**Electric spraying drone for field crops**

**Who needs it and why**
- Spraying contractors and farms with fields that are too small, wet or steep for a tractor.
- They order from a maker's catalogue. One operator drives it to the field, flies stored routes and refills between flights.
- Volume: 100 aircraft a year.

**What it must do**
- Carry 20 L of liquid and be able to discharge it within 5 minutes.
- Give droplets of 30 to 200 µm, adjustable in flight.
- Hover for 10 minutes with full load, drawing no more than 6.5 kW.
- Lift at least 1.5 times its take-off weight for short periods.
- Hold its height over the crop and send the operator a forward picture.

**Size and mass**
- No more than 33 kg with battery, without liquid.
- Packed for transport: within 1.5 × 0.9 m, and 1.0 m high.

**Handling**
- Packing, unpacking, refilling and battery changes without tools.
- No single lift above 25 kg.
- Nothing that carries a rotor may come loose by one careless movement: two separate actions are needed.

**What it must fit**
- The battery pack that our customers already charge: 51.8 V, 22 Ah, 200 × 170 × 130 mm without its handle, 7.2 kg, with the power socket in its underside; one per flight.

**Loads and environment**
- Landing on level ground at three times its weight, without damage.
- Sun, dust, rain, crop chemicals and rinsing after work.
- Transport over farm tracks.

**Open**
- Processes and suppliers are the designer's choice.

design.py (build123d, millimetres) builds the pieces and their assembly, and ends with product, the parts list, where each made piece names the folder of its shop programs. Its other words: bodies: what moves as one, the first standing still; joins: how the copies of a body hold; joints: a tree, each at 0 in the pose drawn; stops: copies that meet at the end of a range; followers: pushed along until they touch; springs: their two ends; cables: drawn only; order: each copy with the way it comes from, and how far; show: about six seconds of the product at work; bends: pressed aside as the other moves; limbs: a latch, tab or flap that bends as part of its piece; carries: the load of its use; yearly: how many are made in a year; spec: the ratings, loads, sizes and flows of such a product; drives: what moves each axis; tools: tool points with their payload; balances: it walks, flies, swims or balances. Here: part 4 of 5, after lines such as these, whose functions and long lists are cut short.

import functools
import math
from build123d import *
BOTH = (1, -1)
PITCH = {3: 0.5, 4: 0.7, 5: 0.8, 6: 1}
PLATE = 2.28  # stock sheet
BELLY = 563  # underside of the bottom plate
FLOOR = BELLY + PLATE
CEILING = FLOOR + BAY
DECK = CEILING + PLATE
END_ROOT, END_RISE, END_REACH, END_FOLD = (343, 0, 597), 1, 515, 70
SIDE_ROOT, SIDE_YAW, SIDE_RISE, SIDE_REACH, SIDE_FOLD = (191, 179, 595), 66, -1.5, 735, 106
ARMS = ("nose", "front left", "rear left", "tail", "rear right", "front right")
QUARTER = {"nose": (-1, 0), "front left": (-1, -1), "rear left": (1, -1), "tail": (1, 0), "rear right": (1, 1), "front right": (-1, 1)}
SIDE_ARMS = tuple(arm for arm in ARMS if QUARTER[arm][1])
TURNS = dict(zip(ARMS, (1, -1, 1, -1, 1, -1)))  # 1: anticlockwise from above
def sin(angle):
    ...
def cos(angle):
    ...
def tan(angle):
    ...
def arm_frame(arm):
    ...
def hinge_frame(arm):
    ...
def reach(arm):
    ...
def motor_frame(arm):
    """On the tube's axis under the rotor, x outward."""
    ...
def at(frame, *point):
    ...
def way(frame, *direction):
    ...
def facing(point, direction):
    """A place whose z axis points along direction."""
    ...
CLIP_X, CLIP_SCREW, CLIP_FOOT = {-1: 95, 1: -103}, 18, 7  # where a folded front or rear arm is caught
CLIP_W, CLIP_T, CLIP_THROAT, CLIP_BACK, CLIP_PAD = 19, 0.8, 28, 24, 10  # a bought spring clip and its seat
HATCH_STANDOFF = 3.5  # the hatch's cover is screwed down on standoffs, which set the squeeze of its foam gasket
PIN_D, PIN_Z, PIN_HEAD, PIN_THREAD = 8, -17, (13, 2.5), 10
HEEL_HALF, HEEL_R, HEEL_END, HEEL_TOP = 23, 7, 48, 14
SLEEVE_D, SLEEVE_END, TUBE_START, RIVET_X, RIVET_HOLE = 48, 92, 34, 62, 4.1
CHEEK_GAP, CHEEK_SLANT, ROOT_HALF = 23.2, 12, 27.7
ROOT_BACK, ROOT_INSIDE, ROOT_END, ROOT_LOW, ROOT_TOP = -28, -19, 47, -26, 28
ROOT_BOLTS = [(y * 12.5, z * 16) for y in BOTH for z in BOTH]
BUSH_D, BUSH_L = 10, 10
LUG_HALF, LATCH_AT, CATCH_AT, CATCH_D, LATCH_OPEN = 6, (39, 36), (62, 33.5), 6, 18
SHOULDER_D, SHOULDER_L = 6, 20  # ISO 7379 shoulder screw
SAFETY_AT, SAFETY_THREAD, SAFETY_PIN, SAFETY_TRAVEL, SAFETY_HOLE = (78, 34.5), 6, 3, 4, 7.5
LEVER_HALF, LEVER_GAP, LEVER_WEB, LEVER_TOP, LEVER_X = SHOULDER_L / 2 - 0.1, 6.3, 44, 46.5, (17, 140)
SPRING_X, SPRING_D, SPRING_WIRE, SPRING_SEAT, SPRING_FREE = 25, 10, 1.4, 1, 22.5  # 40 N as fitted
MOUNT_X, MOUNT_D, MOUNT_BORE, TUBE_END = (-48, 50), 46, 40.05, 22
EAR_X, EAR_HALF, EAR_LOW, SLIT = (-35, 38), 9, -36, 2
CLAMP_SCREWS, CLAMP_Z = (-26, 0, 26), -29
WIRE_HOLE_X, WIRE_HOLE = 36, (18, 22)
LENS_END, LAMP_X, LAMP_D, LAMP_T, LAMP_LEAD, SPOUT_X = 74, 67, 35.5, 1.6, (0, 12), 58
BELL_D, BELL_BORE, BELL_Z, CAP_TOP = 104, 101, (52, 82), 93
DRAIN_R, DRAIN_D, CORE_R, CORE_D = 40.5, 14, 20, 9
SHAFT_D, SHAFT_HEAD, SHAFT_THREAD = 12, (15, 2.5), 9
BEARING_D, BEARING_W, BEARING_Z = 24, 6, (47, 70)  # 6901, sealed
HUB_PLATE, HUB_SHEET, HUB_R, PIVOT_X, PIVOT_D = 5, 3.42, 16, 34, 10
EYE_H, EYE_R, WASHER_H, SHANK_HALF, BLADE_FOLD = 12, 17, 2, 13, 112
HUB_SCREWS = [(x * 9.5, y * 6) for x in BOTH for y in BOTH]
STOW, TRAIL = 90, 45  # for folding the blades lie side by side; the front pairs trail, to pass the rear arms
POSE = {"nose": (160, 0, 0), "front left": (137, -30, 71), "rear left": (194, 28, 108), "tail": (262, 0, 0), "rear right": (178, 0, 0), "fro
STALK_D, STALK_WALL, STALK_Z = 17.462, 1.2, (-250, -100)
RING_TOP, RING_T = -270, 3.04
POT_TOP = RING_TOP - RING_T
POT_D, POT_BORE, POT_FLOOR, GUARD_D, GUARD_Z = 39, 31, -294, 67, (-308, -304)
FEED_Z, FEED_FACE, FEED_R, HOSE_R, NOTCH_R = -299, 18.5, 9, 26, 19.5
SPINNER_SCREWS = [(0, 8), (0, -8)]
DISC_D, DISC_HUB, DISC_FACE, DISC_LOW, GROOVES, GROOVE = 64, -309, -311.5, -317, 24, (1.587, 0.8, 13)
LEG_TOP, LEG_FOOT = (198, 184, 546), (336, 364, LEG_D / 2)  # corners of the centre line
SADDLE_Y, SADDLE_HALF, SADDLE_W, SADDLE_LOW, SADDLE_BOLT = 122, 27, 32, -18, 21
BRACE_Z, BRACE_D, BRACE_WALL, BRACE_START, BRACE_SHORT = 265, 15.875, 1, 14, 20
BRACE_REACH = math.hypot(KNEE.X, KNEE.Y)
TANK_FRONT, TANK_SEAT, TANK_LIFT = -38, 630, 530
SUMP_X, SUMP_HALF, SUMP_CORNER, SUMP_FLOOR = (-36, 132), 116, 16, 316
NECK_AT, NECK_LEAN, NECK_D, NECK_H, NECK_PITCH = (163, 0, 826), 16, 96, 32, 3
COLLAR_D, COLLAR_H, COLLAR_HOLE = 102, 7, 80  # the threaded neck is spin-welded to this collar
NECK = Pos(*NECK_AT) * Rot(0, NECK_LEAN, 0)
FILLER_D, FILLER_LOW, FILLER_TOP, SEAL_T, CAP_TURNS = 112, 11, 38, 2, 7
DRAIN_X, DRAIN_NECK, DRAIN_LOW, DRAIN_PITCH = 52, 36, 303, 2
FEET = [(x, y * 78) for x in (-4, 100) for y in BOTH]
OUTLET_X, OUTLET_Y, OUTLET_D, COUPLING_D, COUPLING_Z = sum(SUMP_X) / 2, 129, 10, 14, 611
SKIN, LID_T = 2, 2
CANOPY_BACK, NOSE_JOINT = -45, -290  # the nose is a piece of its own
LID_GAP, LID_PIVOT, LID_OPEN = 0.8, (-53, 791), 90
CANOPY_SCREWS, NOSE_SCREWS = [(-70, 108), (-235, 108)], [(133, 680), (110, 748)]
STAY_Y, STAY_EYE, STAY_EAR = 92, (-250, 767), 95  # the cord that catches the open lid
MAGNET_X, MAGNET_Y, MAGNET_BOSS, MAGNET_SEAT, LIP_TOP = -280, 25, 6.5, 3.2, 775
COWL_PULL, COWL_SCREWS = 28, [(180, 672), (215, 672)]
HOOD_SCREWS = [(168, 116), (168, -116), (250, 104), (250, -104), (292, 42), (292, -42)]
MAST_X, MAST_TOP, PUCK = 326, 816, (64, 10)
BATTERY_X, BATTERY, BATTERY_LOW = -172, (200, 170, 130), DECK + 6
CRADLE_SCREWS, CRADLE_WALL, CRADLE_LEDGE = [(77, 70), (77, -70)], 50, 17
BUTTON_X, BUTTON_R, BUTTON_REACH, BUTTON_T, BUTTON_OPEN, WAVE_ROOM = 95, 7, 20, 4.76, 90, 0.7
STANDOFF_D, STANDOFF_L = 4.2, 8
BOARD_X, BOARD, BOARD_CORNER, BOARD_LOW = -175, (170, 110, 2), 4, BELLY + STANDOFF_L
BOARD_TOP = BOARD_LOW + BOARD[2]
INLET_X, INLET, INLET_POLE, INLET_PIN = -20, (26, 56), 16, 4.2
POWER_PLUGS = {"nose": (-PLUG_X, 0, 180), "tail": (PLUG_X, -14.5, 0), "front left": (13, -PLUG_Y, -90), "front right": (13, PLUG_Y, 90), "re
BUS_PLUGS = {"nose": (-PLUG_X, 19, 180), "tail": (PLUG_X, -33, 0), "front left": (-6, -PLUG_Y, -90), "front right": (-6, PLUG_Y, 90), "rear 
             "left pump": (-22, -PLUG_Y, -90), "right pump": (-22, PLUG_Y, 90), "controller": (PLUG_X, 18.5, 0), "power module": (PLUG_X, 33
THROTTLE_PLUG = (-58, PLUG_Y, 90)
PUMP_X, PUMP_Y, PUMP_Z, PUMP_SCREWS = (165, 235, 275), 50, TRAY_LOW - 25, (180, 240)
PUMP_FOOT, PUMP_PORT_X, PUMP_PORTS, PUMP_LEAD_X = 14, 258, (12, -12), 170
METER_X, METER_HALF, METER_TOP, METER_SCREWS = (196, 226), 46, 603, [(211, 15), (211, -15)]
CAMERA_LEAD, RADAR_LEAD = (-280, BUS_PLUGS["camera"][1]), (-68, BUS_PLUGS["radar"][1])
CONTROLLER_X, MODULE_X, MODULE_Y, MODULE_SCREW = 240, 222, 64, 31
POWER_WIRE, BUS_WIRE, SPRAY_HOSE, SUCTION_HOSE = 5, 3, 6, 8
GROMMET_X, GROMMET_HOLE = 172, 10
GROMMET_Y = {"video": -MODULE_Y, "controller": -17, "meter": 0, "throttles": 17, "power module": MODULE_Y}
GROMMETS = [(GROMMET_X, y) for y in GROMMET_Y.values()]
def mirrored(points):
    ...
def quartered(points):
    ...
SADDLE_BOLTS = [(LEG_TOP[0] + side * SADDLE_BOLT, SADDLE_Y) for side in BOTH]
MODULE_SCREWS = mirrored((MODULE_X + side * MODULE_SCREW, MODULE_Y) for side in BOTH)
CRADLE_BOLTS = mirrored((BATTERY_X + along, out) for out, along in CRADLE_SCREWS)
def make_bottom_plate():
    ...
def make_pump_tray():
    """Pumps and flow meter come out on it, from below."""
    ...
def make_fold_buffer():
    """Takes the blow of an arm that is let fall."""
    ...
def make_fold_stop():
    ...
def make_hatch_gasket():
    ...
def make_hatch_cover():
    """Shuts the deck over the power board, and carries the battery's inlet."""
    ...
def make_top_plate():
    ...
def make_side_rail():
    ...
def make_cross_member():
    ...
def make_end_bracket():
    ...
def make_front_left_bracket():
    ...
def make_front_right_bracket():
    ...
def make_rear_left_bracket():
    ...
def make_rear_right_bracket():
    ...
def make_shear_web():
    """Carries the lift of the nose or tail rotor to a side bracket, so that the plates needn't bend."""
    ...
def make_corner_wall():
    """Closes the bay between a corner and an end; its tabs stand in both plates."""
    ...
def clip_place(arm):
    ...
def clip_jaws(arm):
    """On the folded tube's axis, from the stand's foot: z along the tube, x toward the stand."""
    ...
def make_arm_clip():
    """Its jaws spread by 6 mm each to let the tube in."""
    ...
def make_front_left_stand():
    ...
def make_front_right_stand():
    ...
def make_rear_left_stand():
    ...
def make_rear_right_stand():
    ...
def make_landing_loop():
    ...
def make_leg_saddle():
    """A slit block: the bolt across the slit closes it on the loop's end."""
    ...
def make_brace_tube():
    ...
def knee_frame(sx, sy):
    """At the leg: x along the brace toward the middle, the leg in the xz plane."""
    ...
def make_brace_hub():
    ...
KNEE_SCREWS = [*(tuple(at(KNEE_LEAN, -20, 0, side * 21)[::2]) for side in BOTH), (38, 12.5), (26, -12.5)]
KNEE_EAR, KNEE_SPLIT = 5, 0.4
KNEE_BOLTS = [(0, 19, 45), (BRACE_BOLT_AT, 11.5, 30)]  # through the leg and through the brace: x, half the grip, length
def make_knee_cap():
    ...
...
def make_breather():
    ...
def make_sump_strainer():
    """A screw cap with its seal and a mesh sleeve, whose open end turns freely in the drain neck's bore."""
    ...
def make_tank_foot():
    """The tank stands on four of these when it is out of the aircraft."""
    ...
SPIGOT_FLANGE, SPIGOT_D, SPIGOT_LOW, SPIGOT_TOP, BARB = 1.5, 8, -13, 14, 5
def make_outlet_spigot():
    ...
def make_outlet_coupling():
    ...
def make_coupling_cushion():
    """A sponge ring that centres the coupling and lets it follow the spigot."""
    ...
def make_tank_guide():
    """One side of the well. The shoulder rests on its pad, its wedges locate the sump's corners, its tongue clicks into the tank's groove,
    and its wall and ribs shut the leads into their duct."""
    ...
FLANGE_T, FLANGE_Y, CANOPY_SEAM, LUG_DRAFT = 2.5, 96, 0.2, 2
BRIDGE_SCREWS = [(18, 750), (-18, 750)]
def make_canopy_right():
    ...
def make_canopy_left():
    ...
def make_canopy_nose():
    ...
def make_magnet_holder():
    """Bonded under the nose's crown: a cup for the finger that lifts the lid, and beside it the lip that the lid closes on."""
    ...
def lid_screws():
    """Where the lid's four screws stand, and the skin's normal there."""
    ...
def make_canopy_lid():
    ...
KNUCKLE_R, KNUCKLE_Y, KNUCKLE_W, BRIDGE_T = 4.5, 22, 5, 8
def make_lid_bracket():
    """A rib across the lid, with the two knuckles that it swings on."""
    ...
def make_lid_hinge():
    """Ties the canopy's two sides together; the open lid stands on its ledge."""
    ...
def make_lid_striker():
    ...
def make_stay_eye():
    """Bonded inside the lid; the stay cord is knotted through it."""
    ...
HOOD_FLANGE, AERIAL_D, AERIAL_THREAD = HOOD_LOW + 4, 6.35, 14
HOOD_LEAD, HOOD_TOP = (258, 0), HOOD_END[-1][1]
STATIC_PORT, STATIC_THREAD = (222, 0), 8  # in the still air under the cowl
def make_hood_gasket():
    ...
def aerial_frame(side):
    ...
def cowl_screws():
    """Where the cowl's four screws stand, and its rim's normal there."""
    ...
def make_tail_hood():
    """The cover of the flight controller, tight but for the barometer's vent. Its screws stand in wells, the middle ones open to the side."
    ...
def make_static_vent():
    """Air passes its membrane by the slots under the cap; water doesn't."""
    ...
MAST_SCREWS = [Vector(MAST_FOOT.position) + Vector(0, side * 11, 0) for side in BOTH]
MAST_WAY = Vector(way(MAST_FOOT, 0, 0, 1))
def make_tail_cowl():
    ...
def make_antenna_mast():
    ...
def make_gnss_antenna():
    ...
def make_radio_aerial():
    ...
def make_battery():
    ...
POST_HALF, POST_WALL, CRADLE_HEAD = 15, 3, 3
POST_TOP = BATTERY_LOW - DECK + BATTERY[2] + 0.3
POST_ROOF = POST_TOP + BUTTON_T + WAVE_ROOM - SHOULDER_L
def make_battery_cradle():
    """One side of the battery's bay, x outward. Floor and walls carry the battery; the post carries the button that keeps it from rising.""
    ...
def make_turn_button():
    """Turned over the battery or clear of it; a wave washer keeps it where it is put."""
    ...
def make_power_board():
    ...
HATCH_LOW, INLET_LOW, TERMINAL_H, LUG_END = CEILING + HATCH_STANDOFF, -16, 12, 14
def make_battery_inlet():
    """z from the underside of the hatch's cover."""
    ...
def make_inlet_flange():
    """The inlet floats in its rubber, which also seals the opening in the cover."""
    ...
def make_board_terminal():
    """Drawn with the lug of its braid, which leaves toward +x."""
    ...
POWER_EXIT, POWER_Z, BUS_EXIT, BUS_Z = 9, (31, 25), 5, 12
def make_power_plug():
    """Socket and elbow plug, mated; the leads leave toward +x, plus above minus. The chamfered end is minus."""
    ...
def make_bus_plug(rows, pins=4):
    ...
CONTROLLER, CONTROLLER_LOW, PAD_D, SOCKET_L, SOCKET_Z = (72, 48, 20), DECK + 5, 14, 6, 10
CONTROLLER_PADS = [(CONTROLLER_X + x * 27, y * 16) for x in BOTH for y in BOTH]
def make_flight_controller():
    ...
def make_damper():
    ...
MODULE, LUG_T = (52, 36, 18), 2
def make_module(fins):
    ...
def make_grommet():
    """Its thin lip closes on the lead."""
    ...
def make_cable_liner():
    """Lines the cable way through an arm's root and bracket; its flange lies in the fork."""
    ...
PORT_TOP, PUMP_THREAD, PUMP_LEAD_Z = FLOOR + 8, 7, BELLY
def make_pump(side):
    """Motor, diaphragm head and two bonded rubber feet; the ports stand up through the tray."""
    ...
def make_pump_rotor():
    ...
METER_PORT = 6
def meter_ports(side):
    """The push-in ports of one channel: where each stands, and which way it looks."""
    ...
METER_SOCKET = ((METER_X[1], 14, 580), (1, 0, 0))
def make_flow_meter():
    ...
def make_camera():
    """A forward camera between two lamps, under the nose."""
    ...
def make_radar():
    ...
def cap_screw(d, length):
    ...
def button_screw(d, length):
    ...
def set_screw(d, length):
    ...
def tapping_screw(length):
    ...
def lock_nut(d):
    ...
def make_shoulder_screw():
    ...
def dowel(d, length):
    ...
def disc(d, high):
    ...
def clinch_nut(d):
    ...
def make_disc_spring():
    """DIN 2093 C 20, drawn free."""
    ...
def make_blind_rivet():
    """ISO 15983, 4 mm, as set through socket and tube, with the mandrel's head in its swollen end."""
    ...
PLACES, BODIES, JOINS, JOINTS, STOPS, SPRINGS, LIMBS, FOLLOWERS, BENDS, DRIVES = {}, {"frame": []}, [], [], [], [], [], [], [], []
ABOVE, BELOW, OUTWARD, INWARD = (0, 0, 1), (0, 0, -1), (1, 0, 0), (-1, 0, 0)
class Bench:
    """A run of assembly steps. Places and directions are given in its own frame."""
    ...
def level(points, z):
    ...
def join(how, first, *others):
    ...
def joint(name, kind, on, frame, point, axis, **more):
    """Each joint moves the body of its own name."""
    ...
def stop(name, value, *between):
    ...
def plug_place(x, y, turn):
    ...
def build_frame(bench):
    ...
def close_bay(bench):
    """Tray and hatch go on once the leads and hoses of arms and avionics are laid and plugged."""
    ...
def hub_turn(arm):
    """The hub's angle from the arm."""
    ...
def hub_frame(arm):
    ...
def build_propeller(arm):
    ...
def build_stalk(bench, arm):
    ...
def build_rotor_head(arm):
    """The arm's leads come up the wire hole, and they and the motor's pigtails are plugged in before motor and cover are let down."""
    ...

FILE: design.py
def build_arm(bench, arm):
    """The fork on the frame, the arm built aside, then pin and latch."""
    fold, latch, safety = f"{arm} fold", f"{arm} latch", f"{arm} safety"
    hinge = Bench(hinge_frame(arm))
    root = hinge.put("Arm root", side=OUTWARD)
    hinge.screws("Cap screw M5x20", [(ROOT_INSIDE, y, z) for y, z in ROOT_BOLTS], OUTWARD)
    join("glue", root, hinge.put("Cable liner", facing((ROOT_INSIDE, 0, 0), OUTWARD), OUTWARD, 95))

    limb = Bench(hinge_frame(arm), fold)
    socket = limb.put("Arm socket")
    for side in BOTH:
        join("press", socket, limb.put("Hinge bush", facing((0, side * (HEEL_HALF - BUSH_L), PIN_Z), (0, side, 0)), (0, side, 0), 20))
    catch = limb.put("Catch pin", facing((CATCH_AT[0], -SHOULDER_L / 2, CATCH_AT[1]), (0, 1, 0)), (0, 1, 0), 30)
    join("glue", socket, catch, limb.put("Heel liner", side=INWARD))
    tube = limb.put(f"{arm.capitalize()} arm tube" if arm in SIDE_ARMS else "End arm tube", side=OUTWARD, travel=70)
    join("glue", socket, tube)
    for side in BOTH:
        limb.put("Blind rivet", facing((RIVET_X, side * HEEL_HALF, 0), (0, side, 0)), (0, side, 0), 12)
    head, mount = build_rotor_head(arm)
    limb.mount(f"{arm} head", head, OUTWARD, 90)
    tip = Bench(motor_frame(arm), fold)
    tip.screws("Cap screw M4x16", [(x, -EAR_HALF, CLAMP_Z) for x in CLAMP_SCREWS], (0, -1, 0))
    for side in BOTH:
        tip.screws("Set screw M3x5", [(0, side * MOUNT_D / 2, 0)], (0, side, 0))
    join("clamp", mount, tube)
    if arm in SIDE_ARMS:
        build_stalk(tip, arm)
    limb.steps += tip.steps

    hinge.mount(f"{arm} arm", limb, OUTWARD, 80)
    hinge.put("Hinge pin", facing((0, ROOT_HALF, PIN_Z), (0, 1, 0)), (0, 1, 0), 60)
    hinge.screws("Button screw M5x8", [(0, -ROOT_HALF, PIN_Z)], (0, -1, 0))
    seat = (SPRING_X, 0, ROOT_TOP - SPRING_SEAT)
    spring = hinge.put("Latch spring", Pos(*seat), travel=20)
    lever = hinge.put("Latch lever", travel=30, body=latch)
    hinge.steps[-1]["turn"] = {"at": at(hinge.frame, LATCH_AT[0], 0, LATCH_AT[1]), "axis": way(hinge.frame, 0, -1, 0), "angle": LATCH_OPEN - 2}
    hinge.screws("Shoulder screw 6x20", [(LATCH_AT[0], SHOULDER_L / 2, LATCH_AT[1])], (0, 1, 0), latch)
    hinge.put("Lock nut M5", facing((LATCH_AT[0], -SHOULDER_L / 2, LATCH_AT[1]), (0, -1, 0)), (0, -1, 0), 12, latch)
    cheek = facing((SAFETY_AT[0], LEVER_HALF, SAFETY_AT[1]), (0, 1, 0))
    plunger = hinge.step([hinge.copy("Safety catch", cheek, latch), hinge.copy("Safety pin", cheek, safety)], (0, 1, 0), 15)
    SPRINGS.append({"copy": spring, "from": ["frame", at(hinge.frame, *seat)], "to": [latch, at(hinge.frame, SPRING_X, 0, LEVER_WEB + SPRING_SEAT)]})

    end = SIDE_FOLD if arm in SIDE_ARMS else END_FOLD
    joint(latch, "hinge", "frame", hinge.frame, (LATCH_AT[0], 0, LATCH_AT[1]), (0, -1, 0), range=[0, LATCH_OPEN], after={safety: SAFETY_TRAVEL})
    joint(safety, "slide", latch, hinge.frame * cheek, (0, 0, 0), ABOVE, range=[0, SAFETY_TRAVEL], holds_by=plunger)
    joint(fold, "hinge", "frame", hinge.frame, (0, 0, PIN_Z), (0, 1, 0), range=[0, end], after=before_folding(arm), holds_by=[lever, catch])
    stop(latch, 0, lever, catch)
    stop(latch, LATCH_OPEN, lever, root)
    stop(fold, 0, socket, root)
    if arm in SIDE_ARMS:
        side = (0, QUARTER[arm][1], 0)
        body = Bench(clip_place(arm))
        body.put(f"{arm.capitalize()} stand", side=side)
        body.screws("Button screw M3x10", [(x * CLIP_SCREW, side[1] * CLIP_FOOT, 0) for x in BOTH], side)
        jaws = Bench(clip_place(arm) * clip_jaws(arm))
        clip = jaws.put("Arm clip", side=INWARD, travel=20)
        jaws.screws("Tapping screw 2.9x9.5", [(CLIP_BACK - CLIP_T, 0, 0)], INWARD)
        hinge.steps += body.steps + jaws.steps
        BENDS.append([clip, tube])
        stop(fold, end, tube, clip)
    else:
        stop(fold, end, socket, "Fold buffer-1" if arm == "nose" else "Fold buffer-2")
    bench.steps += hinge.steps


def stowed(arm, trail=0):
    """Joint values that lay both blades side by side, back along the arm or trailing it by an angle."""
    turn = (STOW + trail - hub_turn(arm) + 180) % 360 - 180
    return {f"{arm} rotor": TURNS[arm] * turn, f"{arm} blade 1": STOW - POSE[arm][1], f"{arm} blade 2": -STOW - POSE[arm][2]}


def unlatched(arm):
    return {f"{arm} safety": SAFETY_TRAVEL, f"{arm} latch": LATCH_OPEN}


def before_folding(arm):
    """The blades are stowed and the latch lifted. On each side the front arm folds first, under the rear one."""
    if arm not in SIDE_ARMS:
        return {**stowed(arm), **unlatched(arm)}
    front, rear = (f"{end} {arm.split()[1]}" for end in ("front", "rear"))
    first = {**stowed(front, -QUARTER[arm][1] * TRAIL), **stowed(rear), **unlatched(front)}
    return first if arm == front else {**first, f"{front} fold": SIDE_FOLD, **unlatched(rear)}


def build_landing_gear():
    bench = Bench()
    hub = bench.put("Brace hub", Pos(0, 0, BRACE_Z))
    braces = {}
    for corner in quartered([(1, 1)]):
        place = knee_frame(*corner) * Pos(BRACE_REACH - BRACE_START, 0, 0) * Rot(0, 0, 180)
        braces[corner] = bench.put("Brace tube", place, way(place, *OUTWARD))
    join("glue", hub, *braces.values())
    for end in BOTH:
        loop = bench.put("Landing loop", Rot(0, 0, 90 - 90 * end), (end, 0, 0))
        for side in BOTH:
            saddle = bench.put("Leg saddle", Pos(end * LEG_TOP[0], side * SADDLE_Y, LEG_TOP[2]), (0, -side, 0), 45)
            knee = Bench(knee_frame(end, side))
            knee.put("Knee base", side=(0, -1, 0), travel=30)
            cap = knee.put("Knee cap", side=(0, 1, 0), travel=30)
            knee.screws("Tapping screw 2.9x13", [(x, KNEE_EAR, z) for x, z in KNEE_SCREWS], (0, 1, 0))
            for x, grip, length in KNEE_BOLTS:
                knee.screws(f"Cap screw M4x{length}", [(x, grip, 0)], (0, 1, 0))
                knee.put("Lock nut M4", facing((x, -grip, 0), (0, -1, 0)), (0, -1, 0), 10)
            join("clamp", saddle, loop)
            join("clamp", cap, loop, braces[end, side])
            bench.steps += knee.steps
    return bench


def build_tail(bench):
    bench.step([bench.copy("Grommet", Pos(x, y, CEILING)) for x, y in GROMMETS], travel=10)
    pads = bench.step([bench.copy("Damper", Pos(x, y, DECK)) for x, y in CONTROLLER_PADS])
    join("glue", "Top plate-1", *pads)
    join("glue", bench.put("Flight controller", Pos(CONTROLLER_X, 0, CONTROLLER_LOW)), *pads)
    bench.put("Power module", Pos(MODULE_X, MODULE_Y, DECK))
    bench.put("Radio receiver", Pos(MODULE_X, -MODULE_Y, DECK))
    bench.screws("Button screw M3x6", level(MODULE_SCREWS, DECK + LUG_T))
    bench.put("Hood gasket", Pos(0, 0, DECK))
    bench.put("Tail hood", travel=100)
    bench.screws("Cap screw M3x10", level(HOOD_SCREWS, HOOD_FLANGE))
    bench.put("Grommet", Pos(*HOOD_LEAD, HOOD_TOP - PLATE), travel=10)
    bench.put("Static vent", Pos(*STATIC_PORT, HOOD_TOP), travel=12)

    cowl = Bench()
    cowl.put("Tail cowl")
    mast = cowl.put("Antenna mast")
    cowl.screws("Tapping screw 2.9x9.5", [point - MAST_WAY * SKIN for point in MAST_SCREWS], tuple(-MAST_WAY))
    join("glue", mast, cowl.put("Satellite antenna", Pos(MAST_X, 0, MAST_TOP)))
    bench.mount("cowl", cowl, (sin(COWL_PULL), 0, cos(COWL_PULL)), 140)
    for point, normal in cowl_screws():
        bench.screws("Tapping screw 2.9x9.5", [point], tuple(normal))
    for side in BOTH:
        bench.put("Radio aerial", aerial_frame(side), way(aerial_frame(side), *ABOVE), 10)


def build_canopy(bench):
    sides = {name: Pos(BATTERY_X, 0, DECK) * Rot(0, 0, turn) for name, turn in (("left button", -90), ("right button", 90))}
    cradles = [bench.put("Battery cradle", place) for place in sides.values()]
    bench.screws("Button screw M4x8", level(CRADLE_BOLTS, DECK + CRADLE_HEAD))
    battery = bench.put("Battery", Pos(BATTERY_X, 0, BATTERY_LOW), travel=200, body="battery")
    for (name, place), cradle in zip(sides.items(), cradles):
        bay, pivot = Bench(place), (BUTTON_X, 0, POST_TOP)
        button = bay.put("Turn button", Pos(pivot), body=name)
        washer = bay.put("Wave washer", Pos(pivot) * Pos(0, 0, BUTTON_T))
        bay.screws("Shoulder screw 6x20", [(BUTTON_X, 0, POST_ROOF + SHOULDER_L)])
        bay.put("Lock nut M5", facing((BUTTON_X, 0, POST_ROOF), BELOW), BELOW, 12)
        bay.steps[-1] = {"put": bay.steps[-1]["put"], "path": [[0, 0, -12], way(bay.frame, 25, 0, 0)]}
        joint(name, "hinge", "frame", bay.frame, pivot, ABOVE, range=[0, BUTTON_OPEN], holds_by=[washer, button])
        for end in (0, BUTTON_OPEN):
            stop(name, end, button, cradle)
        bench.steps += bay.steps

    shell = Bench()
    nose = shell.put("Canopy nose")
    holder = shell.put("Magnet holder", side=OUTWARD)
    for piece in ("Canopy left", "Canopy right"):
        shell.put(piece, side=OUTWARD)
    for y, z in NOSE_SCREWS:
        for side in BOTH:
            shell.hidden_screw("Tapping screw 2.9x9.5", (NOSE_JOINT + FLANGE_T, side * y, z), OUTWARD, (100, -side * 100, 200))
    join("glue", holder, nose, shell.put("Magnet", Pos(MAGNET_X, MAGNET_Y, LIP_TOP - MAGNET_SEAT), travel=5))
    bench.mount("canopy", shell, travel=190)
    bench.screws("Button screw M3x8", level(mirrored(CANOPY_SCREWS), DECK + FLANGE_T))

    px, pz = LID_PIVOT
    lid = Bench(body="lid")
    hinge = lid.put("Lid hinge", body="frame")
    bracket = lid.put("Lid bracket")
    for side in BOTH:
        lid.screws("Button screw M3x16", [(px, side * (KNUCKLE_Y + KNUCKLE_W), pz)], (0, side, 0), "frame")
        lid.put("Lock nut M3", facing((px, side * (KNUCKLE_Y - KNUCKLE_W), pz), (0, -side, 0)), (0, -side, 0), 8, "frame")
    skin = lid.put("Canopy lid")
    for point, normal in lid_screws():
        lid.screws("Tapping screw 2.9x9.5", [point + normal * 0.13], tuple(normal))
    join("glue", lid.put("Lid striker", side=BELOW), skin, lid.put("Magnet", Pos(MAGNET_X, MAGNET_Y, LIP_TOP + MAGNET_SEAT - 3), BELOW))
    join("glue", skin, lid.put("Stay eye", side=BELOW))
    bench.mount("lid", lid, travel=110)
    for y, z in BRIDGE_SCREWS:
        bench.hidden_screw("Tapping screw 2.9x9.5", (CANOPY_BACK, y, z), OUTWARD, (20, 12 * y, 0))
    joint("lid", "hinge", "frame", Location(), (px, 0, pz), (0, 1, 0), range=[0, LID_OPEN], holds_by=[hinge, bracket])
    stop("lid", 0, "Lid striker-1", holder)
    stop("lid", LID_OPEN, skin, hinge)
    # Seated, the battery is kept by both buttons; above them only the hand carries it
    joint("battery", "slide", "frame", Location(), (BATTERY_X, 0, BATTERY_LOW), ABOVE, range=[0, 200], comes_out=True, after={"lid": LID_OPEN, **dict.fromkeys(sides, BUTTON_OPEN)}, holds_by="hand")
    stop("battery", 0, battery, "Battery cradle-1")


def build_tank(bench):
    vessel = Bench(body="tank")
    tank = vessel.put("Tank")
    join("weld", tank, *vessel.step([vessel.copy("Tank foot", Pos(x, y, SUMP_FLOOR)) for x, y in FEET], BELOW))
    join("weld", tank, *vessel.step([vessel.copy("Outlet spigot", Pos(OUTLET_X, side * OUTLET_Y, TANK_SEAT)) for side in BOTH], BELOW))
    join("weld", tank, vessel.put("Filler neck", NECK, way(NECK, *ABOVE)))
    join("weld", tank, vessel.put("Drain neck", Pos(DRAIN_X, 0, DRAIN_LOW), BELOW))
    vessel.put("Sump strainer", Pos(DRAIN_X, 0, DRAIN_LOW), BELOW)
    bench.mount("tank", vessel, travel=TANK_LIFT)
    closure = Bench(NECK, "cap")
    closure.put("Filler cap")
    closure.put("Breather", Pos(0, 0, FILLER_TOP))
    closure.put("Cap seal", Pos(0, 0, SEAL_TOP - SEAL_T), BELOW)
    bench.mount("cap", closure, way(NECK, *ABOVE), 30)
    joint("tank", "slide", "frame", Location(), (OUTLET_X, 0, TANK_SEAT), ABOVE, range=[0, TANK_LIFT], comes_out=True, holds_by=["Tank guide-1", tank])
    stop("tank", 0, tank, "Tank guide-2")
    joint("cap", "screw", "tank", NECK, (0, 0, NECK_H), ABOVE, pitch=NECK_PITCH, range=[0, 360 * CAP_TURNS], comes_out=True)


def build_aircraft():
    bench = Bench()
    build_frame(bench)
    for arm in ARMS:
        build_arm(bench, arm)
    bench.mount("landing gear", build_landing_gear(), BELOW)
    bench.screws("Cap screw M5x45", level(quartered(SADDLE_BOLTS), LEG_TOP[2] + SADDLE_LOW), BELOW)
    build_tail(bench)
    close_bay(bench)
    build_canopy(bench)
    build_tank(bench)
    for arm in ARMS:
        rotor = Bench(hub_frame(arm), f"{arm} rotor")
        rotor.mount(f"{arm} propeller", build_propeller(arm), travel=30)
        rotor.step([rotor.copy("Cap screw M4x16", Pos(x, y, CAP_TOP + HUB_PLATE)) for x, y in HUB_SCREWS], travel=40)
        bench.steps += rotor.steps
    return bench.steps


# ---- Cables and hoses

ARM_LANES = {"plus": (4.2, 3.5), "minus": (-4.2, 3.5), "bus": (0, 7.3), "hose": (0, -4)}  # (y, z) from the arm's axis
# (y, z) in the ducts between the tank and the rails
DUCT_LANES = {"rear plus": (146, 602), "rear minus": (146, 597), "rear bus": (146, 607), "tail plus": (129, 592), "tail minus": (129, 587), "tail bus": (123.5, 596.5),
              "hose": (129, 581.5), "pump": (133, 569), "video": (139, 569)}
WAVE_STEP, WAVE_SIDE = 44, 11
BAY_X = 160  # where the leads cross behind the tank
COLOURS = {"plus": "red rubber", "minus": "black rubber", "bus": "grey rubber", "hose": "black plastic"}


def cable(d, finish, *corners):
    """A run from corner to corner, each rounded to a little over three diameters. A corner is a point on the frame, or (body, point)."""
    corners = [corner if isinstance(corner[0], str) else ("frame", corner) for corner in corners]
    points = [Vector(point) for _, point in corners]
    legs = [(b - a).normalized() for a, b in zip(points, points[1:])]
    marks = [(corners[0][0], points[0], legs[0])]
    for (body, _), point, before, after in zip(corners[1:], points[1:], legs, legs[1:]):
        run = max(3.1 * d * tan(before.get_angle(after) / 2), d / 3)
        marks += [(body, point - before * run, before), (body, point + after * run, after)]
    marks.append((corners[-1][0], points[-1], legs[-1]))
    return {"d": d, "finish": finish, "through": [[body, list(point), list(direction)] for body, point, direction in marks]}


def on_head(arm, *points):
    return [(f"{arm} fold", at(motor_frame(arm), *point)) for point in points]


def in_arm(arm, lane, start=-58):
    """From inside the frame through the hinge to the far end of the tube. The bundle lies in waves there, which the fold draws out."""
    y, z = ARM_LANES[lane]
    first, count = SLEEVE_END + 30, int((reach(arm) - SLEEVE_END - 60) / WAVE_STEP)
    waves = [(first + k * WAVE_STEP, y + WAVE_SIDE * (-1)**k * (0 < k < count), z) for k in range(count + 1)]
    return [at(arm_frame(arm), start, y, z), *((f"{arm} fold", at(arm_frame(arm), *point)) for point in waves)]


def from_plug(name, lane, run):
    """A lead's start at its plug on the power board, and the point run further on."""
    place = plug_place(*(BUS_PLUGS if lane == "bus" else POWER_PLUGS)[name])
    x, z = (BUS_EXIT, BUS_Z) if lane == "bus" else (POWER_EXIT, POWER_Z[lane == "minus"])
    return [at(place, x, 0, z), at(place, x + run, 0, z)]


def in_duct(side, lane, *stations):
    y, z = DUCT_LANES[lane]
    return [(x, side * y, z) for x in stations]


def arm_lead(arm, lane):
    (sx, sy), (y, z) = QUARTER[arm], ARM_LANES[lane]
    if sx < 0:
        over = [at(plug_place(*BUS_PLUGS[arm]), 24, 0, 38)] if lane == "bus" else []
        route = [*from_plug(arm, lane, 12), *over, *in_arm(arm, lane, -50 if arm == "nose" else -62)]
    elif sy:
        start, turn = from_plug(arm, lane, 25)
        duct = [(u, v + y, w) for u, v, w in in_duct(sy, f"rear {lane}", start[0], 90)]
        route = [start, turn, *duct, *in_arm(arm, lane, -58 + sy * y)]
    else:
        start, turn = from_plug(arm, lane, 14 if lane == "bus" else 26)
        aside = 9 if lane == "bus" else y
        route = [start, turn, *in_duct(-1, f"tail {lane}", turn[0], BAY_X - 4), (BAY_X - 4 * (lane == "bus"), -92, DUCT_LANES[f"tail {lane}"][1] + 9), (200 - 2 * aside, -70, METER_TOP + 3), (240 - aside, y, METER_TOP + 3 + 4 * (lane == "bus")), *in_arm(arm, lane, -66)]
    x = WIRE_HOLE_X + (-2 if lane == "bus" else 5)
    return cable(BUS_WIRE if lane == "bus" else POWER_WIRE, COLOURS[lane], *route, *on_head(arm, (x, y, z), (x, y, FEED_LEAD_Z), (SOCKET_X[1], y, FEED_LEAD_Z)))


def head_leads(arm):
    """The motor's three pigtails, long enough to be plugged with the cover lifted, and the lamp's lead."""
    phases = [cable(4, "black rubber", *on_head(arm, (SOCKET_X[0], y, PHASE_Z), (-DRAIN_R, y, PHASE_Z), (-DRAIN_R, y, WINDING_LOW))) for y in (PHASE_PITCH, 0, -PHASE_PITCH)]
    x, (y, z), top = WIRE_HOLE_X + 6, LAMP_LEAD, SOCKET_TOP - 2
    return [*phases, cable(2, "red rubber", *on_head(arm, (SOCKET_X[1], y, top), (x, y, top), (x, y, z), (LAMP_X - LAMP_T, y, z)))]


def from_port(port, run):
    """A line's start at a port of the flow meter, and the point run further on."""
    seat, direction = map(Vector, port)
    return [tuple(seat + direction * length) for length in (METER_PORT, METER_PORT + run)]


def spray_lines(arm):
    """The hose from the flow meter and the atomiser's lead, both out through the lens and down the stalk."""
    sx, sy = QUARTER[arm]
    z, under = ARM_LANES["hose"][1], EAR_LOW - 11.5
    if sx > 0:
        feed = [*from_port(meter_ports(sy)["rear"], 44), *in_arm(arm, "hose", -86)]
    else:
        feed = [*from_port(meter_ports(sy)["front"], METER_X[0] - METER_PORT - BAY_X), *in_duct(sy, "hose", BAY_X, -130), *in_arm(arm, "hose", -58)]
    hose = on_head(arm, (SPOUT_X + 1, -2, z), (SPOUT_X + 1, -2, under), (0, -1.5, under), (0, -1.5, -100), (1.5, 0, -200), (1.5, 0, STALK_Z[0] - 0.5), (HOSE_R, 0, RING_TOP - 1),
                   (HOSE_R, 0, FEED_Z + 6))
    lead = on_head(arm, (SOCKET_X[1], 9, FEED_LEAD_Z), (WIRE_HOLE_X, 9, FEED_LEAD_Z), (WIRE_HOLE_X, 9, 2), (SPOUT_X, 4.5, -6), (SPOUT_X, 4.5, under - 1), (0, 4.3, under - 1), (0, 4.3, -100), (-3.5, 3.5, -150),
                   (-3.7, 0, -200), (*SPINNER_LEAD, POT_TOP))
    return [cable(SPRAY_HOSE, COLOURS["hose"], *feed, *hose), cable(BUS_WIRE, "black rubber", *lead)]


def pump_lines(name, side):
    """Dip tube, suction hose, delivery hose and the pump's lead. All lines to the tray lie in bows, on which it drops 50 mm for plugging."""
    inlet, outlet = (side * (PUMP_Y + y) for y in PUMP_PORTS)
    y, crest, high, low = side * OUTLET_Y, TANK_SEAT + SPIGOT_TOP + 30, CEILING - 7, FLOOR + 8
    dip = [(DRAIN_X, side * DIP_Y, DRAIN_LOW + PICKUP_ROOF), (DRAIN_X, side * DIP_Y, 390), (OUTLET_X, side * 78, 520), (OUTLET_X, side * 78, crest), (OUTLET_X, y, crest), (OUTLET_X, y, TANK_SEAT + SPIGOT_TOP)]
    start, turn = from_plug(name, "bus", 30)
    port, bend = from_port(meter_ports(side)["in"], PUMP_PORT_X - METER_X[1] - METER_PORT)
    return [cable(SUCTION_HOSE, "white plastic", *(("tank", point) for point in dip)),
            cable(SUCTION_HOSE, COLOURS["hose"], (OUTLET_X + 13, y, COUPLING_Z), (BAY_X + 14, y, COUPLING_Z), (186, inlet, high), (PUMP_PORT_X, inlet, high), (PUMP_PORT_X, inlet, PORT_TOP)),
            cable(SPRAY_HOSE, COLOURS["hose"], (PUMP_PORT_X, outlet, PORT_TOP), bend, port),
            cable(BUS_WIRE, "black rubber", start, turn, *in_duct(side, "pump", -110, 128), (156, side * 116, low), (220, side * 80, low), (220, side * PUMP_Y, low),
                  (PUMP_LEAD_X, side * PUMP_Y, low), (PUMP_LEAD_X, side * PUMP_Y, PUMP_LEAD_Z))]


def avionics_leads():
    low, top = DECK + 11, CONTROLLER_LOW + CONTROLLER[2]
    controller, module = (CONTROLLER_X - CONTROLLER[0] / 2 - SOCKET_L, CONTROLLER_LOW + SOCKET_Z), (MODULE_X - MODULE[0] / 2, low)

    def riser(name, z, end):
        """From the bay up through a grommet to a unit under the hood."""
        y = GROMMET_Y[name]
        return [(GROMMET_X, y, z), (GROMMET_X, y, end[1]), (end[0], y, end[1])]

    leads = []
    for name, lane, run, end in (("controller", "tail plus", 28, controller), ("power module", "tail minus", 18, module)):
        start, turn = from_plug(name, "bus", run)
        leads.append([start, turn, *in_duct(1, lane, turn[0], BAY_X - 4), *riser(name, DUCT_LANES[lane][1] + 2, end)])
    start, turn = (at(plug_place(*THROTTLE_PLUG), BUS_EXIT + run, 0, BUS_Z) for run in (0, 24))
    leads.append([start, turn, (*turn[:2], CEILING - 5), (-100, turn[1], CEILING - 5), *in_duct(1, "tail bus", -80, BAY_X - 4), *riser("throttles", METER_TOP, controller)])
    x, y = CAMERA_LEAD[0], CAMERA_LEAD[1] - BUS_WIRE
    leads.append([(x, y, BELLY), (x, y, FLOOR + 8), (x, -60, FLOOR + 5), (-150, -100, FLOOR + 4), *in_duct(-1, "video", -125, 132), (BAY_X, -120, FLOOR + 4), *riser("video", FLOOR + 4, module)])
    start, turn = from_port(METER_SOCKET, 34)
    leads.append([start, turn, (*turn[:2], CEILING - 5), (205, turn[1], CEILING - 5), *riser("meter", METER_TOP + 5, controller)])
    for name, (x, y) in (("camera", CAMERA_LEAD), ("radar", RADAR_LEAD)):
        start, _ = from_plug(name, "bus", 0)
        leads.append([start, (x, y, start[2]), (x, y, BELLY)])
    leads += [[(MODULE_X, side * (MODULE_Y - MODULE[1] / 2), low), (MODULE_X, side * CONTROLLER[1] / 2, low)] for side in BOTH]
    leads.append([(*HOOD_LEAD, top), (*HOOD_LEAD, 728), (MAST_X, 0, 768), (MAST_X, 0, MAST_TOP)])
    aerials = [[(MODULE_X + MODULE[0] / 2, side * 4 - MODULE_Y, low), (264, side * 4 - MODULE_Y, low), *([(281, -40, low), (281, 54, low)] if side > 0 else []), at(aerial_frame(side), 0, 0, -31), at(aerial_frame(side), 0, 0, -AERIAL_THREAD)] for side in BOTH]
    return [*(cable(BUS_WIRE, "black rubber", *lead) for lead in leads), *(cable(1.8, "black rubber", *lead) for lead in aerials)]


def inlet_braid(lane, side):
    """An insulated flat braid, 20 x 3, in a loop that lets the hatch's cover be lifted and laid aside."""
    x, y, high, low = BOARD_X + INLET_X, side * INLET_POLE, HATCH_LOW + INLET_LOW + 4, BOARD_TOP + TERMINAL_H - 1.5
    return cable(3, COLOURS[lane], (x + INLET[0] / 2, y, high), (x + 72, y, high), (x + 72, y, low), (x + LUG_END, y, low))


def cap_tether():
    """A cord from the tank's collar to the middle of the cap."""
    # It ends in a ring that swivels under the breather as the cap turns
    collar = [(COLLAR_D / 2, 2), (70, 2), (82, 18), (82, 36), (68, 52)]
    return cable(2, "black rubber", *(("tank", at(NECK, x, 0, z)) for x, z in collar), *(("cap", at(NECK, x, 0, z)) for x, z in ((45, 52), (10, FILLER_TOP + 2))))


def lid_stay():
    """A cord that is taut as the lid reaches its ledge, and lies beside the battery when the lid is shut."""
    (x, z), ear = STAY_EYE, (BATTERY_X - STAY_EAR, STAY_Y, DECK + CRADLE_WALL)
    return cable(2, "black rubber", ("lid", (x - 3, STAY_Y, z)), ("lid", (x + 12, STAY_Y, z)), (-200, 110, 738), (-107, 112, 690), (-107, 112, 665), (ear[0], 106, ear[2] + 16), (*ear[:2], ear[2] + 8), (*ear[:2], ear[2] - 8))


def all_cables():
    return [*(arm_lead(arm, lane) for arm in ARMS for lane in ("plus", "minus", "bus")),
            *(lead for arm in ARMS for lead in head_leads(arm)),
            *(line for arm in SIDE_ARMS for line in spray_lines(arm)),
            *pump_lines("left pump", -1), *pump_lines("right pump", 1), *avionics_leads(), inlet_braid("plus", 1), inlet_braid("minus", -1), cap_tether(), lid_stay()]


def copies(piece, shape):
    return [place * shape for place in PLACES[piece]]


def made(material, finish, **more):
    return {"material": material, "finish": finish, **more}


def unit(name, finish, grams, **more):
    return {"bought": name, "finish": finish, "grams": grams, **more}


def thread(d, start, direction, length, pitch=None, male=False):
    return {"male": male, "d": d, "pitch": pitch or PITCH[d], "from": list(start), "to": list(Vector(start) + Vector(direction) * length)}


def spray_passages():
    """Out of the tank through each coupling, and through each atomiser's housing onto its disc."""
    couplings = [([OUTLET_X, side * OUTLET_Y, TANK_SEAT + SPIGOT_TOP - 1], [OUTLET_X + 12, side * OUTLET_Y, COUPLING_Z], 4, 0.1) for side in BOTH]
    feeds = [(at(motor_frame(arm), HOSE_R, 0, FEED_Z + 5), at(motor_frame(arm), FEED_R, 0, GUARD_Z[0] + 1), 2, 0.5) for arm in SIDE_ARMS]
    return [{"of": "water", "bar": bar, "in": start, "out": end, "bore": d} for start, end, d, bar in couplings + feeds]


def ready_to_fold(turns):
    """Blades stowed and latches lifted, once the rotors have made so many turns."""
    values = {name: value for arm in ARMS for name, value in before_folding(arm).items() if not name.endswith("fold")}
    return {name: value + 360 * turns * name.endswith("rotor") for name, value in values.items()}


def working(turns):
    """Rotors, pumps and atomisers after so many turns of the rotors."""
    speeds = {d["joint"]: d["speed"] for d in DRIVES}
    return {name: 360 * round(turns * speed / speeds["nose rotor"]) for name, speed in speeds.items()}


BLACK, SILVER, CARBON = "black anodised", "aluminium", "#2a2a2c plastic"
BLACK_PLASTIC, GREY, SHELL = "black plastic", "dark grey plastic", "#47444a plastic"
MOTOR = "frameless outrunner motor 9616, 100 rpm/V, 14S, 4 kW"
SPINNER = "sealed brushless motor 2812 with CAN driver, 52 V 80 W"
PUMP = "diaphragm pump with brushless motor and driver, 52 V 60 W, 2.5 L/min"
PLUNGER = "stainless index plunger M6, pin 3, travel 4, 8 N spring, without rest position"
BANJO = "push-in banjo elbow M5 for 6 mm hose, with sealing rings and anti-drip valve, opens at 0.3 bar"
CONNECTOR = "anti-spark blind-mate blade connector 60 V 300 A, IP67, floating 1.5 mm in its rubber flange"
ORDER, SHOW_TURNS = build_aircraft(), 4


if __name__ == "__main__":
    assembly = Compound(children=[
        *copies("Bottom plate", make_bottom_plate()),  # Bottom plate
        *copies("Top plate", make_top_plate()),  # Top plate
        *copies("Pump tray", make_pump_tray()),  # Pump tray
        *copies("Fold stop", make_fold_stop()),  # Fold stop
        *copies("Fold buffer", make_fold_buffer()),  # Fold buffer
        *copies("Hatch gasket", make_hatch_gasket()),  # Hatch gasket
        *copies("Hatch cover", make_hatch_cover()),  # Hatch cover
        *copies("Side rail", make_side_rail()),  # Side rail
        *copies("Cross member", make_cross_member()),  # Cross member
        *copies("End bracket", make_end_bracket()),  # End bracket
        *copies("Front left bracket", make_front_left_bracket()),  # Front left bracket
        *copies("Front right bracket", make_front_right_bracket()),  # Front right bracket
        *copies("Rear left bracket", make_rear_left_bracket()),  # Rear left bracket
        *copies("Rear right bracket", make_rear_right_bracket()),  # Rear right bracket
        *copies("Corner wall", make_corner_wall()),  # Corner wall
        *copies("Shear web", make_shear_web()),  # Shear web
        *copies("Front left stand", make_front_left_stand()),  # Front left stand
        *copies("Front right stand", make_front_right_stand()),  # Front right stand
        *copies("Rear left stand", make_rear_left_stand()),  # Rear left stand
        *copies("Rear right stand", make_rear_right_stand()),  # Rear right stand
        *copies("Arm clip", make_arm_clip()),  # Arm clip
        *copies("Landing loop", make_landing_loop()),  # Landing loop
        *copies("Leg saddle", make_leg_saddle()),  # Leg saddle
        *copies("Brace tube", make_brace_tube()),  # Brace tube
        *copies("Brace hub", make_brace_hub()),  # Brace hub
        *copies("Knee base", make_knee_base()),  # Knee base
        *copies("Knee cap", make_knee_cap()),  # Knee cap
        *copies("Arm root", make_arm_root()),  # Arm root
        *copies("Arm socket", make_arm_socket()),  # Arm socket
        *copies("Hinge pin", make_hinge_pin()),  # Hinge pin
        *copies("Latch lever", make_latch_lever()),  # Latch lever
        *copies("Latch spring", make_latch_spring()),  # Latch spring
        *copies("Hinge bush", ring(BUSH_D, PIN_D, 0, BUSH_L)),  # Hinge bush
        *copies("Catch pin", dowel(CATCH_D, SHOULDER_L)),  # Catch pin
        *copies("Safety catch", make_safety_catch()),  # Safety catch
        *copies("Safety pin", make_safety_pin()),  # Safety pin

        *copies("Heel liner", make_heel_liner()),  # Heel liner
        *copies("Front left arm tube", make_arm_tube("front left")),  # Front left arm tube
        *copies("Front right arm tube", make_arm_tube("front right")),  # Front right arm tube
        *copies("Rear left arm tube", make_arm_tube("rear left")),  # Rear left arm tube
        *copies("Rear right arm tube", make_arm_tube("rear right")),  # Rear right arm tube
        *copies("End arm tube", make_arm_tube("tail")),  # End arm tube
        *copies("Motor mount", make_motor_mount()),  # Motor mount
        *copies("Controller housing", make_controller_housing()),  # Controller housing
        *copies("Housing cover", make_housing_cover()),  # Housing cover
        *copies("Stator carrier", make_stator_carrier()),  # Stator carrier
        *copies("Bearing spacer", make_bearing_spacer()),  # Bearing spacer
        *copies("Shaft spacer", make_shaft_spacer()),  # Shaft spacer
        *copies("Bell cap", make_bell_cap()),  # Bell cap
        *copies("Motor shaft", make_motor_shaft()),  # Motor shaft
        *copies("Stator", make_stator()),  # Stator
        *copies("Windings", make_windings()),  # Windings
        *copies("Magnet ring", make_magnet_ring()),  # Magnet ring
        *copies("Bearing outer ring", ring(BEARING_D, 16.4, 0, BEARING_W)),  # Bearing outer ring
        *copies("Bearing inner ring", ring(15.8, SHAFT_D, 0, BEARING_W)),  # Bearing inner ring
        *copies("Shaft washer", ring(15, 5.3, 0, 1)),  # Shaft washer
        *copies("Speed controller", make_speed_controller()),  # Speed controller
        *copies("Lamp lens", make_lamp_lens()),  # Lamp lens
        *copies("Lamp board", make_lamp_board()),  # Lamp board
        *copies("Hub", make_hub()),  # Hub
        *copies("Hub plate", make_hub_plate()),  # Hub plate
        *copies("Anticlockwise blade", make_anticlockwise_blade()),  # Anticlockwise blade
        *copies("Clockwise blade", make_clockwise_blade()),  # Clockwise blade
        *copies("Blade bush", make_blade_bush()),  # Blade bush
        *copies("Blade washer", ring(20, 10.5, 0, WASHER_H)),  # Blade washer
        *copies("Spring seat", ring(20, 10.5, 0, WASHER_H)),  # Spring seat
        *copies("Disc spring", make_disc_spring()),  # Disc spring
        *copies("Stalk yoke", make_stalk_yoke()),  # Stalk yoke
        *copies("Stalk boot", make_stalk_boot()),  # Stalk boot
        *copies("Boot plate", make_boot_plate()),  # Boot plate
        *copies("Boot clamp", make_boot_clamp()),  # Boot clamp
        *copies("Stalk tube", make_stalk_tube()),  # Stalk tube
        *copies("Atomiser cone", make_atomiser_cone()),  # Atomiser cone
        *copies("Atomiser plate", make_atomiser_plate()),  # Atomiser plate
        *copies("Atomiser housing", make_atomiser_housing()),  # Atomiser housing
        *copies("Atomiser disc", make_atomiser_disc()),  # Atomiser disc
        *copies("Atomiser motor", make_atomiser_motor()),  # Atomiser motor
        *copies("Atomiser rotor", make_atomiser_rotor()),  # Atomiser rotor
        *copies("Feed elbow", make_feed_elbow()),  # Feed elbow
        *copies("Banjo bolt", make_banjo_bolt()),  # Banjo bolt
        *copies("Tank", make_tank()),  # Tank
        *copies("Drain neck", make_drain_neck()),  # Drain neck
        *copies("Filler neck", make_filler_neck()),  # Filler neck
        *copies("Tank foot", make_tank_foot()),  # Tank foot
        *copies("Filler cap", make_filler_cap()),  # Filler cap
        *copies("Cap seal", make_cap_seal()),  # Cap seal
        *copies("Breather", make_breather()),  # Breather
        *copies("Sump strainer", make_sump_strainer()),  # Sump strainer
        *copies("Outlet spigot", make_outlet_spigot()),  # Outlet spigot
        *copies("Outlet coupling", make_outlet_coupling()),  # Outlet coupling
        *copies("Coupling cushion", make_coupling_cushion()),  # Coupling cushion
        *copies("Tank guide", make_tank_guide()),  # Tank guide
        *copies("Canopy left", make_canopy_left()),  # Canopy left
        *copies("Canopy right", make_canopy_right()),  # Canopy right
        *copies("Canopy nose", make_canopy_nose()),  # Canopy nose
        *copies("Magnet holder", make_magnet_holder()),  # Magnet holder
        *copies("Canopy lid", make_canopy_lid()),  # Canopy lid
        *copies("Lid bracket", make_lid_bracket()),  # Lid bracket
        *copies("Lid hinge", make_lid_hinge()),  # Lid hinge
        *copies("Lid striker", make_lid_striker()),  # Lid striker
        *copies("Stay eye", make_stay_eye()),  # Stay eye
        *copies("Magnet", disc(10, 3)),  # Magnet
        *copies("Hood gasket", make_hood_gasket()),  # Hood gasket
        *copies("Tail hood", make_tail_hood()),  # Tail hood
        *copies("Static vent", make_static_vent()),  # Static vent
        *copies("Tail cowl", make_tail_cowl()),  # Tail cowl
        *copies("Antenna mast", make_antenna_mast()),  # Antenna mast
        *copies("Satellite antenna", make_gnss_antenna()),  # Satellite antenna
        *copies("Radio aerial", make_radio_aerial()),  # Radio aerial
        *copies("Battery", make_battery()),  # Battery
        *copies("Battery cradle", make_battery_cradle()),  # Battery cradle
        *copies("Turn button", make_turn_button()),  # Turn button
        *copies("Wave washer", ring(12, 6.4, 0, 0.5)),  # Wave washer
        *copies("Power board", make_power_board()),  # Power board
        *copies("Battery inlet", make_battery_inlet()),  # Battery inlet
        *copies("Inlet flange", make_inlet_flange()),  # Inlet flange
        *copies("Board terminal", make_board_terminal()),  # Board terminal
        *copies("Power plug", make_power_plug()),  # Power plug
        *copies("Bus plug", make_bus_plug(1)),  # Bus plug
        *copies("Arm bus plug", make_bus_plug(2, 3)),  # Arm bus plug
        *copies("Throttle plug", make_bus_plug(2)),  # Throttle plug
        *copies("Standoff", ring(STANDOFF_D, 3, 0, STANDOFF_L)),  # Standoff
        *copies("Hatch standoff", ring(STANDOFF_D, 3, 0, HATCH_STANDOFF)),  # Hatch standoff
        *copies("Flight controller", make_flight_controller()),  # Flight controller
        *copies("Damper", make_damper()),  # Damper
        *copies("Power module", make_module(6)),  # Power module
        *copies("Radio receiver", make_module(0)),  # Radio receiver
        *copies("Grommet", make_grommet()),  # Grommet
        *copies("Cable liner", make_cable_liner()),  # Cable liner
        *copies("Left pump", make_pump(-1)),  # Left pump
        *copies("Left pump rotor", make_pump_rotor()),  # Left pump rotor
        *copies("Right pump", make_pump(1)),  # Right pump
        *copies("Right pump rotor", make_pump_rotor()),  # Right pump rotor
        *copies("Flow meter", make_flow_meter()),  # Flow meter
        *copies("Camera", make_camera()),  # Camera
        *copies("Radar", make_radar()),  # Radar
        *copies("Button screw M3x6", button_screw(3, 6)),  # Button screw M3x6
        *copies("Button screw M3x8", button_screw(3, 8)),  # Button screw M3x8
        *copies("Button screw M3x10", button_screw(3, 10)),  # Button screw M3x10
        *copies("Button screw M3x12", button_screw(3, 12)),  # Button screw M3x12
        *copies("Button screw M3x16", button_screw(3, 16)),  # Button screw M3x16
        *copies("Button screw M4x8", button_screw(4, 8)),  # Button screw M4x8
        *copies("Button screw M5x8", button_screw(5, 8)),  # Button screw M5x8
        *copies("Button screw M5x16", button_screw(5, 16)),  # Button screw M5x16
        *copies("Button screw M6x10", button_screw(6, 10)),  # Button screw M6x10
        *copies("Cap screw M3x10", cap_screw(3, 10)),  # Cap screw M3x10
        *copies("Cap screw M4x10", cap_screw(4, 10)),  # Cap screw M4x10
        *copies("Cap screw M4x16", cap_screw(4, 16)),  # Cap screw M4x16
        *copies("Cap screw M4x30", cap_screw(4, 30)),  # Cap screw M4x30
        *copies("Cap screw M4x35", cap_screw(4, 35)),  # Cap screw M4x35
        *copies("Cap screw M4x45", cap_screw(4, 45)),  # Cap screw M4x45
        *copies("Cap screw M5x20", cap_screw(5, 20)),  # Cap screw M5x20
        *copies("Cap screw M5x30", cap_screw(5, 30)),  # Cap screw M5x30
        *copies("Cap screw M5x45", cap_screw(5, 45)),  # Cap screw M5x45
        *copies("Shoulder screw 6x20", make_shoulder_screw()),  # Shoulder screw 6x20
        *copies("Set screw M3x5", set_screw(3, 5)),  # Set screw M3x5
        *copies("Blind rivet", make_blind_rivet()),  # Blind rivet
        *copies("Tapping screw 2.9x9.5", tapping_screw(9.5)),  # Tapping screw 2.9x9.5
        *copies("Tapping screw 2.9x13", tapping_screw(13)),  # Tapping screw 2.9x13
        *copies("Lock nut M3", lock_nut(3)),  # Lock nut M3
        *copies("Lock nut M4", lock_nut(4)),  # Lock nut M4
        *copies("Lock nut M5", lock_nut(5)),  # Lock nut M5
        *copies("Clinch nut M3", clinch_nut(3)),  # Clinch nut M3
        *copies("Clinch nut M4", clinch_nut(4)),  # Clinch nut M4
    ])

PIECES = {
    "Bottom plate": made("aluminium 6061-T6", BLACK),
    "Top plate": made("aluminium 6061-T6", BLACK),
    "Pump tray": made("aluminium 6061-T6", BLACK),
    "Fold stop": made("aluminium 6061-T6", BLACK),
    "Fold buffer": made("rubber EPDM", "black rubber"),  # 70 Shore A
    "Hatch gasket": made("foam", "black rubber"),  # soft closed-cell EPDM, ASTM D1056 2A1
    "Hatch cover": made("aluminium 6061-T6", BLACK),
    "Side rail": made("aluminium 6063-T6", BLACK),
    "Cross member": made("aluminium 6063-T6", BLACK),
    "End bracket": made("aluminium 6061-T6", BLACK),
    "Front left bracket": made("aluminium 6061-T6", BLACK),
    "Front right bracket": made("aluminium 6061-T6", BLACK),
    "Rear left bracket": made("aluminium 6061-T6", BLACK),
    "Rear right bracket": made("aluminium 6061-T6", BLACK),
    "Corner wall": made("aluminium 5052-H32", BLACK),
    "Shear web": made("aluminium 5052-H32", BLACK),
    "Front left stand": made("PA12", BLACK_PLASTIC),
    "Front right stand": made("PA12", BLACK_PLASTIC),
    "Rear left stand": made("PA12", BLACK_PLASTIC),
    "Rear right stand": made("PA12", BLACK_PLASTIC),
    "Arm clip": unit("spring clip for 40 mm tube, plastic-coated spring steel", BLACK_PLASTIC, 17, material="spring steel", flexible=True),
    "Landing loop": made("aluminium 6061-T6", "black paint"),
    "Leg saddle": made("aluminium 6061-T6", BLACK),
    "Brace tube": made("aluminium 6061-T6", BLACK),
    "Brace hub": made("PA12", BLACK_PLASTIC),
    "Knee base": made("PA12", BLACK_PLASTIC),
    "Knee cap": made("PA12", BLACK_PLASTIC),
    "Arm root": made("aluminium 7075-T6", BLACK),
    "Arm socket": made("aluminium 7075-T6", BLACK),
    "Hinge pin": made("stainless steel 420", "stainless steel"),
    "Latch lever": made("aluminium 7075-T6", BLACK),
    "Latch spring": made("stainless steel 304", "stainless steel"),
    "Hinge bush": unit("wrapped composite bush 8 x 10 x 10", "bronze", 2),
    "Catch pin": {"bought": "ISO2338 6x20", "finish": "stainless steel"},  # stainless A1
    "Safety catch": unit(PLUNGER, "stainless steel", 3, threads=[thread(SAFETY_THREAD, (0, 0, 0), BELOW, PLUNGER_THREAD, male=True)]),
    "Safety pin": unit(PLUNGER, BLACK_PLASTIC, 2),
    "Heel liner": made("PA12", BLACK_PLASTIC),
    "Front left arm tube": unit("carbon fibre tube 40 x 37, cut and drilled, front left", CARBON, 205, material="carbon fibre"),
    "Front right arm tube": unit("carbon fibre tube 40 x 37, cut and drilled, front right", CARBON, 205, material="carbon fibre"),
    "Rear left arm tube": unit("carbon fibre tube 40 x 37, cut and drilled, rear left", CARBON, 205, material="carbon fibre"),
    "Rear right arm tube": unit("carbon fibre tube 40 x 37, cut and drilled, rear right", CARBON, 205, material="carbon fibre"),
    "End arm tube": unit("carbon fibre tube 40 x 37, cut and drilled, short", CARBON, 140, material="carbon fibre"),
    "Motor mount": made("aluminium 6063-T6", SILVER),
    "Controller housing": made("aluminium 6061-T6", SILVER),
    "Housing cover": made("aluminium 6061-T6", SILVER),
    "Stator carrier": made("aluminium 6061-T6", BLACK),
    "Bearing spacer": made("aluminium 6061-T6", SILVER),
    "Shaft spacer": made("aluminium 6061-T6", SILVER),
    "Bell cap": made("aluminium 6061-T6", SILVER),
    "Motor shaft": made("stainless steel 420", "stainless steel"),
    "Stator": unit(MOTOR, "dark grey steel", 380),
    "Windings": unit(MOTOR, "copper", 170),
    "Magnet ring": unit(MOTOR, "blackened steel", 175),
    "Bearing outer ring": {"bought": "BEARING 6901"},  # 6901-2RS C3, with two seals
    "Bearing inner ring": {"bought": "BEARING 6901"},
    "Shaft washer": unit("large or penny washer ISO7093 M5, 15 x 1, zinc steel", "zinc steel", 1.2),
    "Speed controller": unit("potted brushless speed controller 14S 80 A, 120 A peak, PWM and CAN inputs, with a fused 52 V 3 A and CAN port and a 12 V output", BLACK_PLASTIC, 95),
    "Lamp lens": made("PC", "clear"),
    "Lamp board": made("FR4", "white plastic"),
    "Hub": made("aluminium 7075-T6", BLACK),
    "Hub plate": made("aluminium 7075-T6", BLACK),
    "Anticlockwise blade": made("PA6-GF30", GREY),  # both hands are sized for glass-filled nylon, damp
    "Clockwise blade": made("PA6-GF30", GREY),
    "Blade bush": unit("solid bronze bush 10 x 14 x 12", "bronze", 8, material="bronze"),
    "Blade washer": {"bought": "NYLON M10"},
    "Spring seat": {"bought": "ISO7089 M10"},  # stainless A2
    "Disc spring": unit("stainless disc spring DIN 2093 C, 20 x 10.2 x 0.5, 220 N at half its travel", "stainless steel", 0.9, material="stainless spring steel 301", flexible=True),
    "Stalk yoke": made("aluminium 6061-T6", BLACK),
    "Stalk boot": made("rubber EPDM", "black rubber"),
    "Boot plate": made("aluminium 5052-H32", BLACK),
    "Boot clamp": unit("stainless one-ear hose clamp 21 to 24 mm, 7 wide", "blackened steel", 3, material="stainless steel 304", set=True),
    "Stalk tube": made("aluminium 6061-T6", BLACK),
    "Atomiser cone": made("aluminium 6061-T6", BLACK),
    "Atomiser plate": made("aluminium 5052-H32", SILVER),
    "Atomiser housing": made("aluminium 6061-T6", BLACK),
    "Atomiser disc": made("acetal (POM)", BLACK_PLASTIC),
    "Atomiser motor": unit(SPINNER, BLACK, 32, threads=[thread(3, (x, y, POT_TOP), BELOW, 4) for x, y in SPINNER_SCREWS]),
    "Atomiser rotor": unit(SPINNER, BLACK, 22, threads=[thread(DISC_BORE, (0, 0, DISC_HUB), BELOW, DISC_STUD, male=True)]),
    "Feed elbow": unit(BANJO, BLACK_PLASTIC, 4),
    "Banjo bolt": unit(BANJO, "stainless steel", 3, threads=[thread(5, (0, 0, 0), BELOW, BANJO_THREAD, male=True)]),
    "Tank": made("HDPE", "white plastic"),
    "Drain neck": made("HDPE", "white plastic", threads=[thread(DRAIN_NECK, (0, 0, 0), ABOVE, DRAIN_RELIEF, DRAIN_PITCH, True)]),
    "Filler neck": made("HDPE", "white plastic", threads=[thread(NECK_D, (0, 0, NECK_H), BELOW, NECK_H - NECK_RELIEF, NECK_PITCH, True)]),
    "Tank foot": made("HDPE", BLACK_PLASTIC),
    "Filler cap": made("acetal (POM)", BLACK_PLASTIC, threads=[thread(NECK_D, (0, 0, FILLER_LOW), ABOVE, NECK_H - FILLER_LOW, NECK_PITCH)]),
    "Cap seal": made("foam", "black rubber"),  # soft closed-cell EPDM, ASTM D1056 2A1
    "Breather": unit("breather and pressure relief valve M12 x 1.5, opens at 0.05 bar", BLACK_PLASTIC, 3, threads=[thread(VENT_SEAT, (0, 0, 0), BELOW, 8, VENT_PITCH, True)]),
    "Sump strainer": unit("tank strainer cap 36 mm with seal and 50 mesh sleeve", BLACK_PLASTIC, 18, material="PP", threads=[thread(DRAIN_NECK, (0, 0, 10), BELOW, 10, DRAIN_PITCH)]),
    "Outlet spigot": unit("self-closing weld-in spigot 8 mm with hose barb", "white plastic", 3, material="HDPE"),
    "Outlet coupling": unit("self-closing blind-mate elbow coupling 8 mm with O-ring and mounting ears", BLACK_PLASTIC, 6),
    "Coupling cushion": made("foam", "black rubber"),  # closed-cell EPDM
    "Tank guide": made("PA12", BLACK_PLASTIC),
    "Canopy left": made("PC-ABS", SHELL),
    "Canopy right": made("PC-ABS", SHELL),
    "Canopy nose": made("PC-ABS", SHELL),
    "Magnet holder": made("PA12", BLACK_PLASTIC),
    "Canopy lid": made("ABS", SHELL),
    "Lid bracket": made("PA12", BLACK_PLASTIC),
    "Lid hinge": made("PA12", BLACK_PLASTIC),
    "Lid striker": made("PA12", BLACK_PLASTIC),
    "Stay eye": made("PA12", BLACK_PLASTIC),
    "Magnet": {"bought": "MAGNET 10x3"},
    "Hood gasket": made("foam", "black rubber"),  # soft closed-cell EPDM, ASTM D1056 2A1
    "Tail hood": made("PA12", BLACK_PLASTIC),
    "Static vent": unit("pressure equalising vent M12 x 1.5 with PTFE membrane, IP67", BLACK_PLASTIC, 2, threads=[thread(VENT_SEAT, (0, 0, 0), BELOW, STATIC_THREAD, -VENT_PITCH, True)]),
    "Tail cowl": made("PC-ABS", SHELL),
    "Antenna mast": made("PA12", BLACK_PLASTIC),
    "Satellite antenna": unit("GNSS antenna with compass, 5 V, CAN", BLACK_PLASTIC, 45),
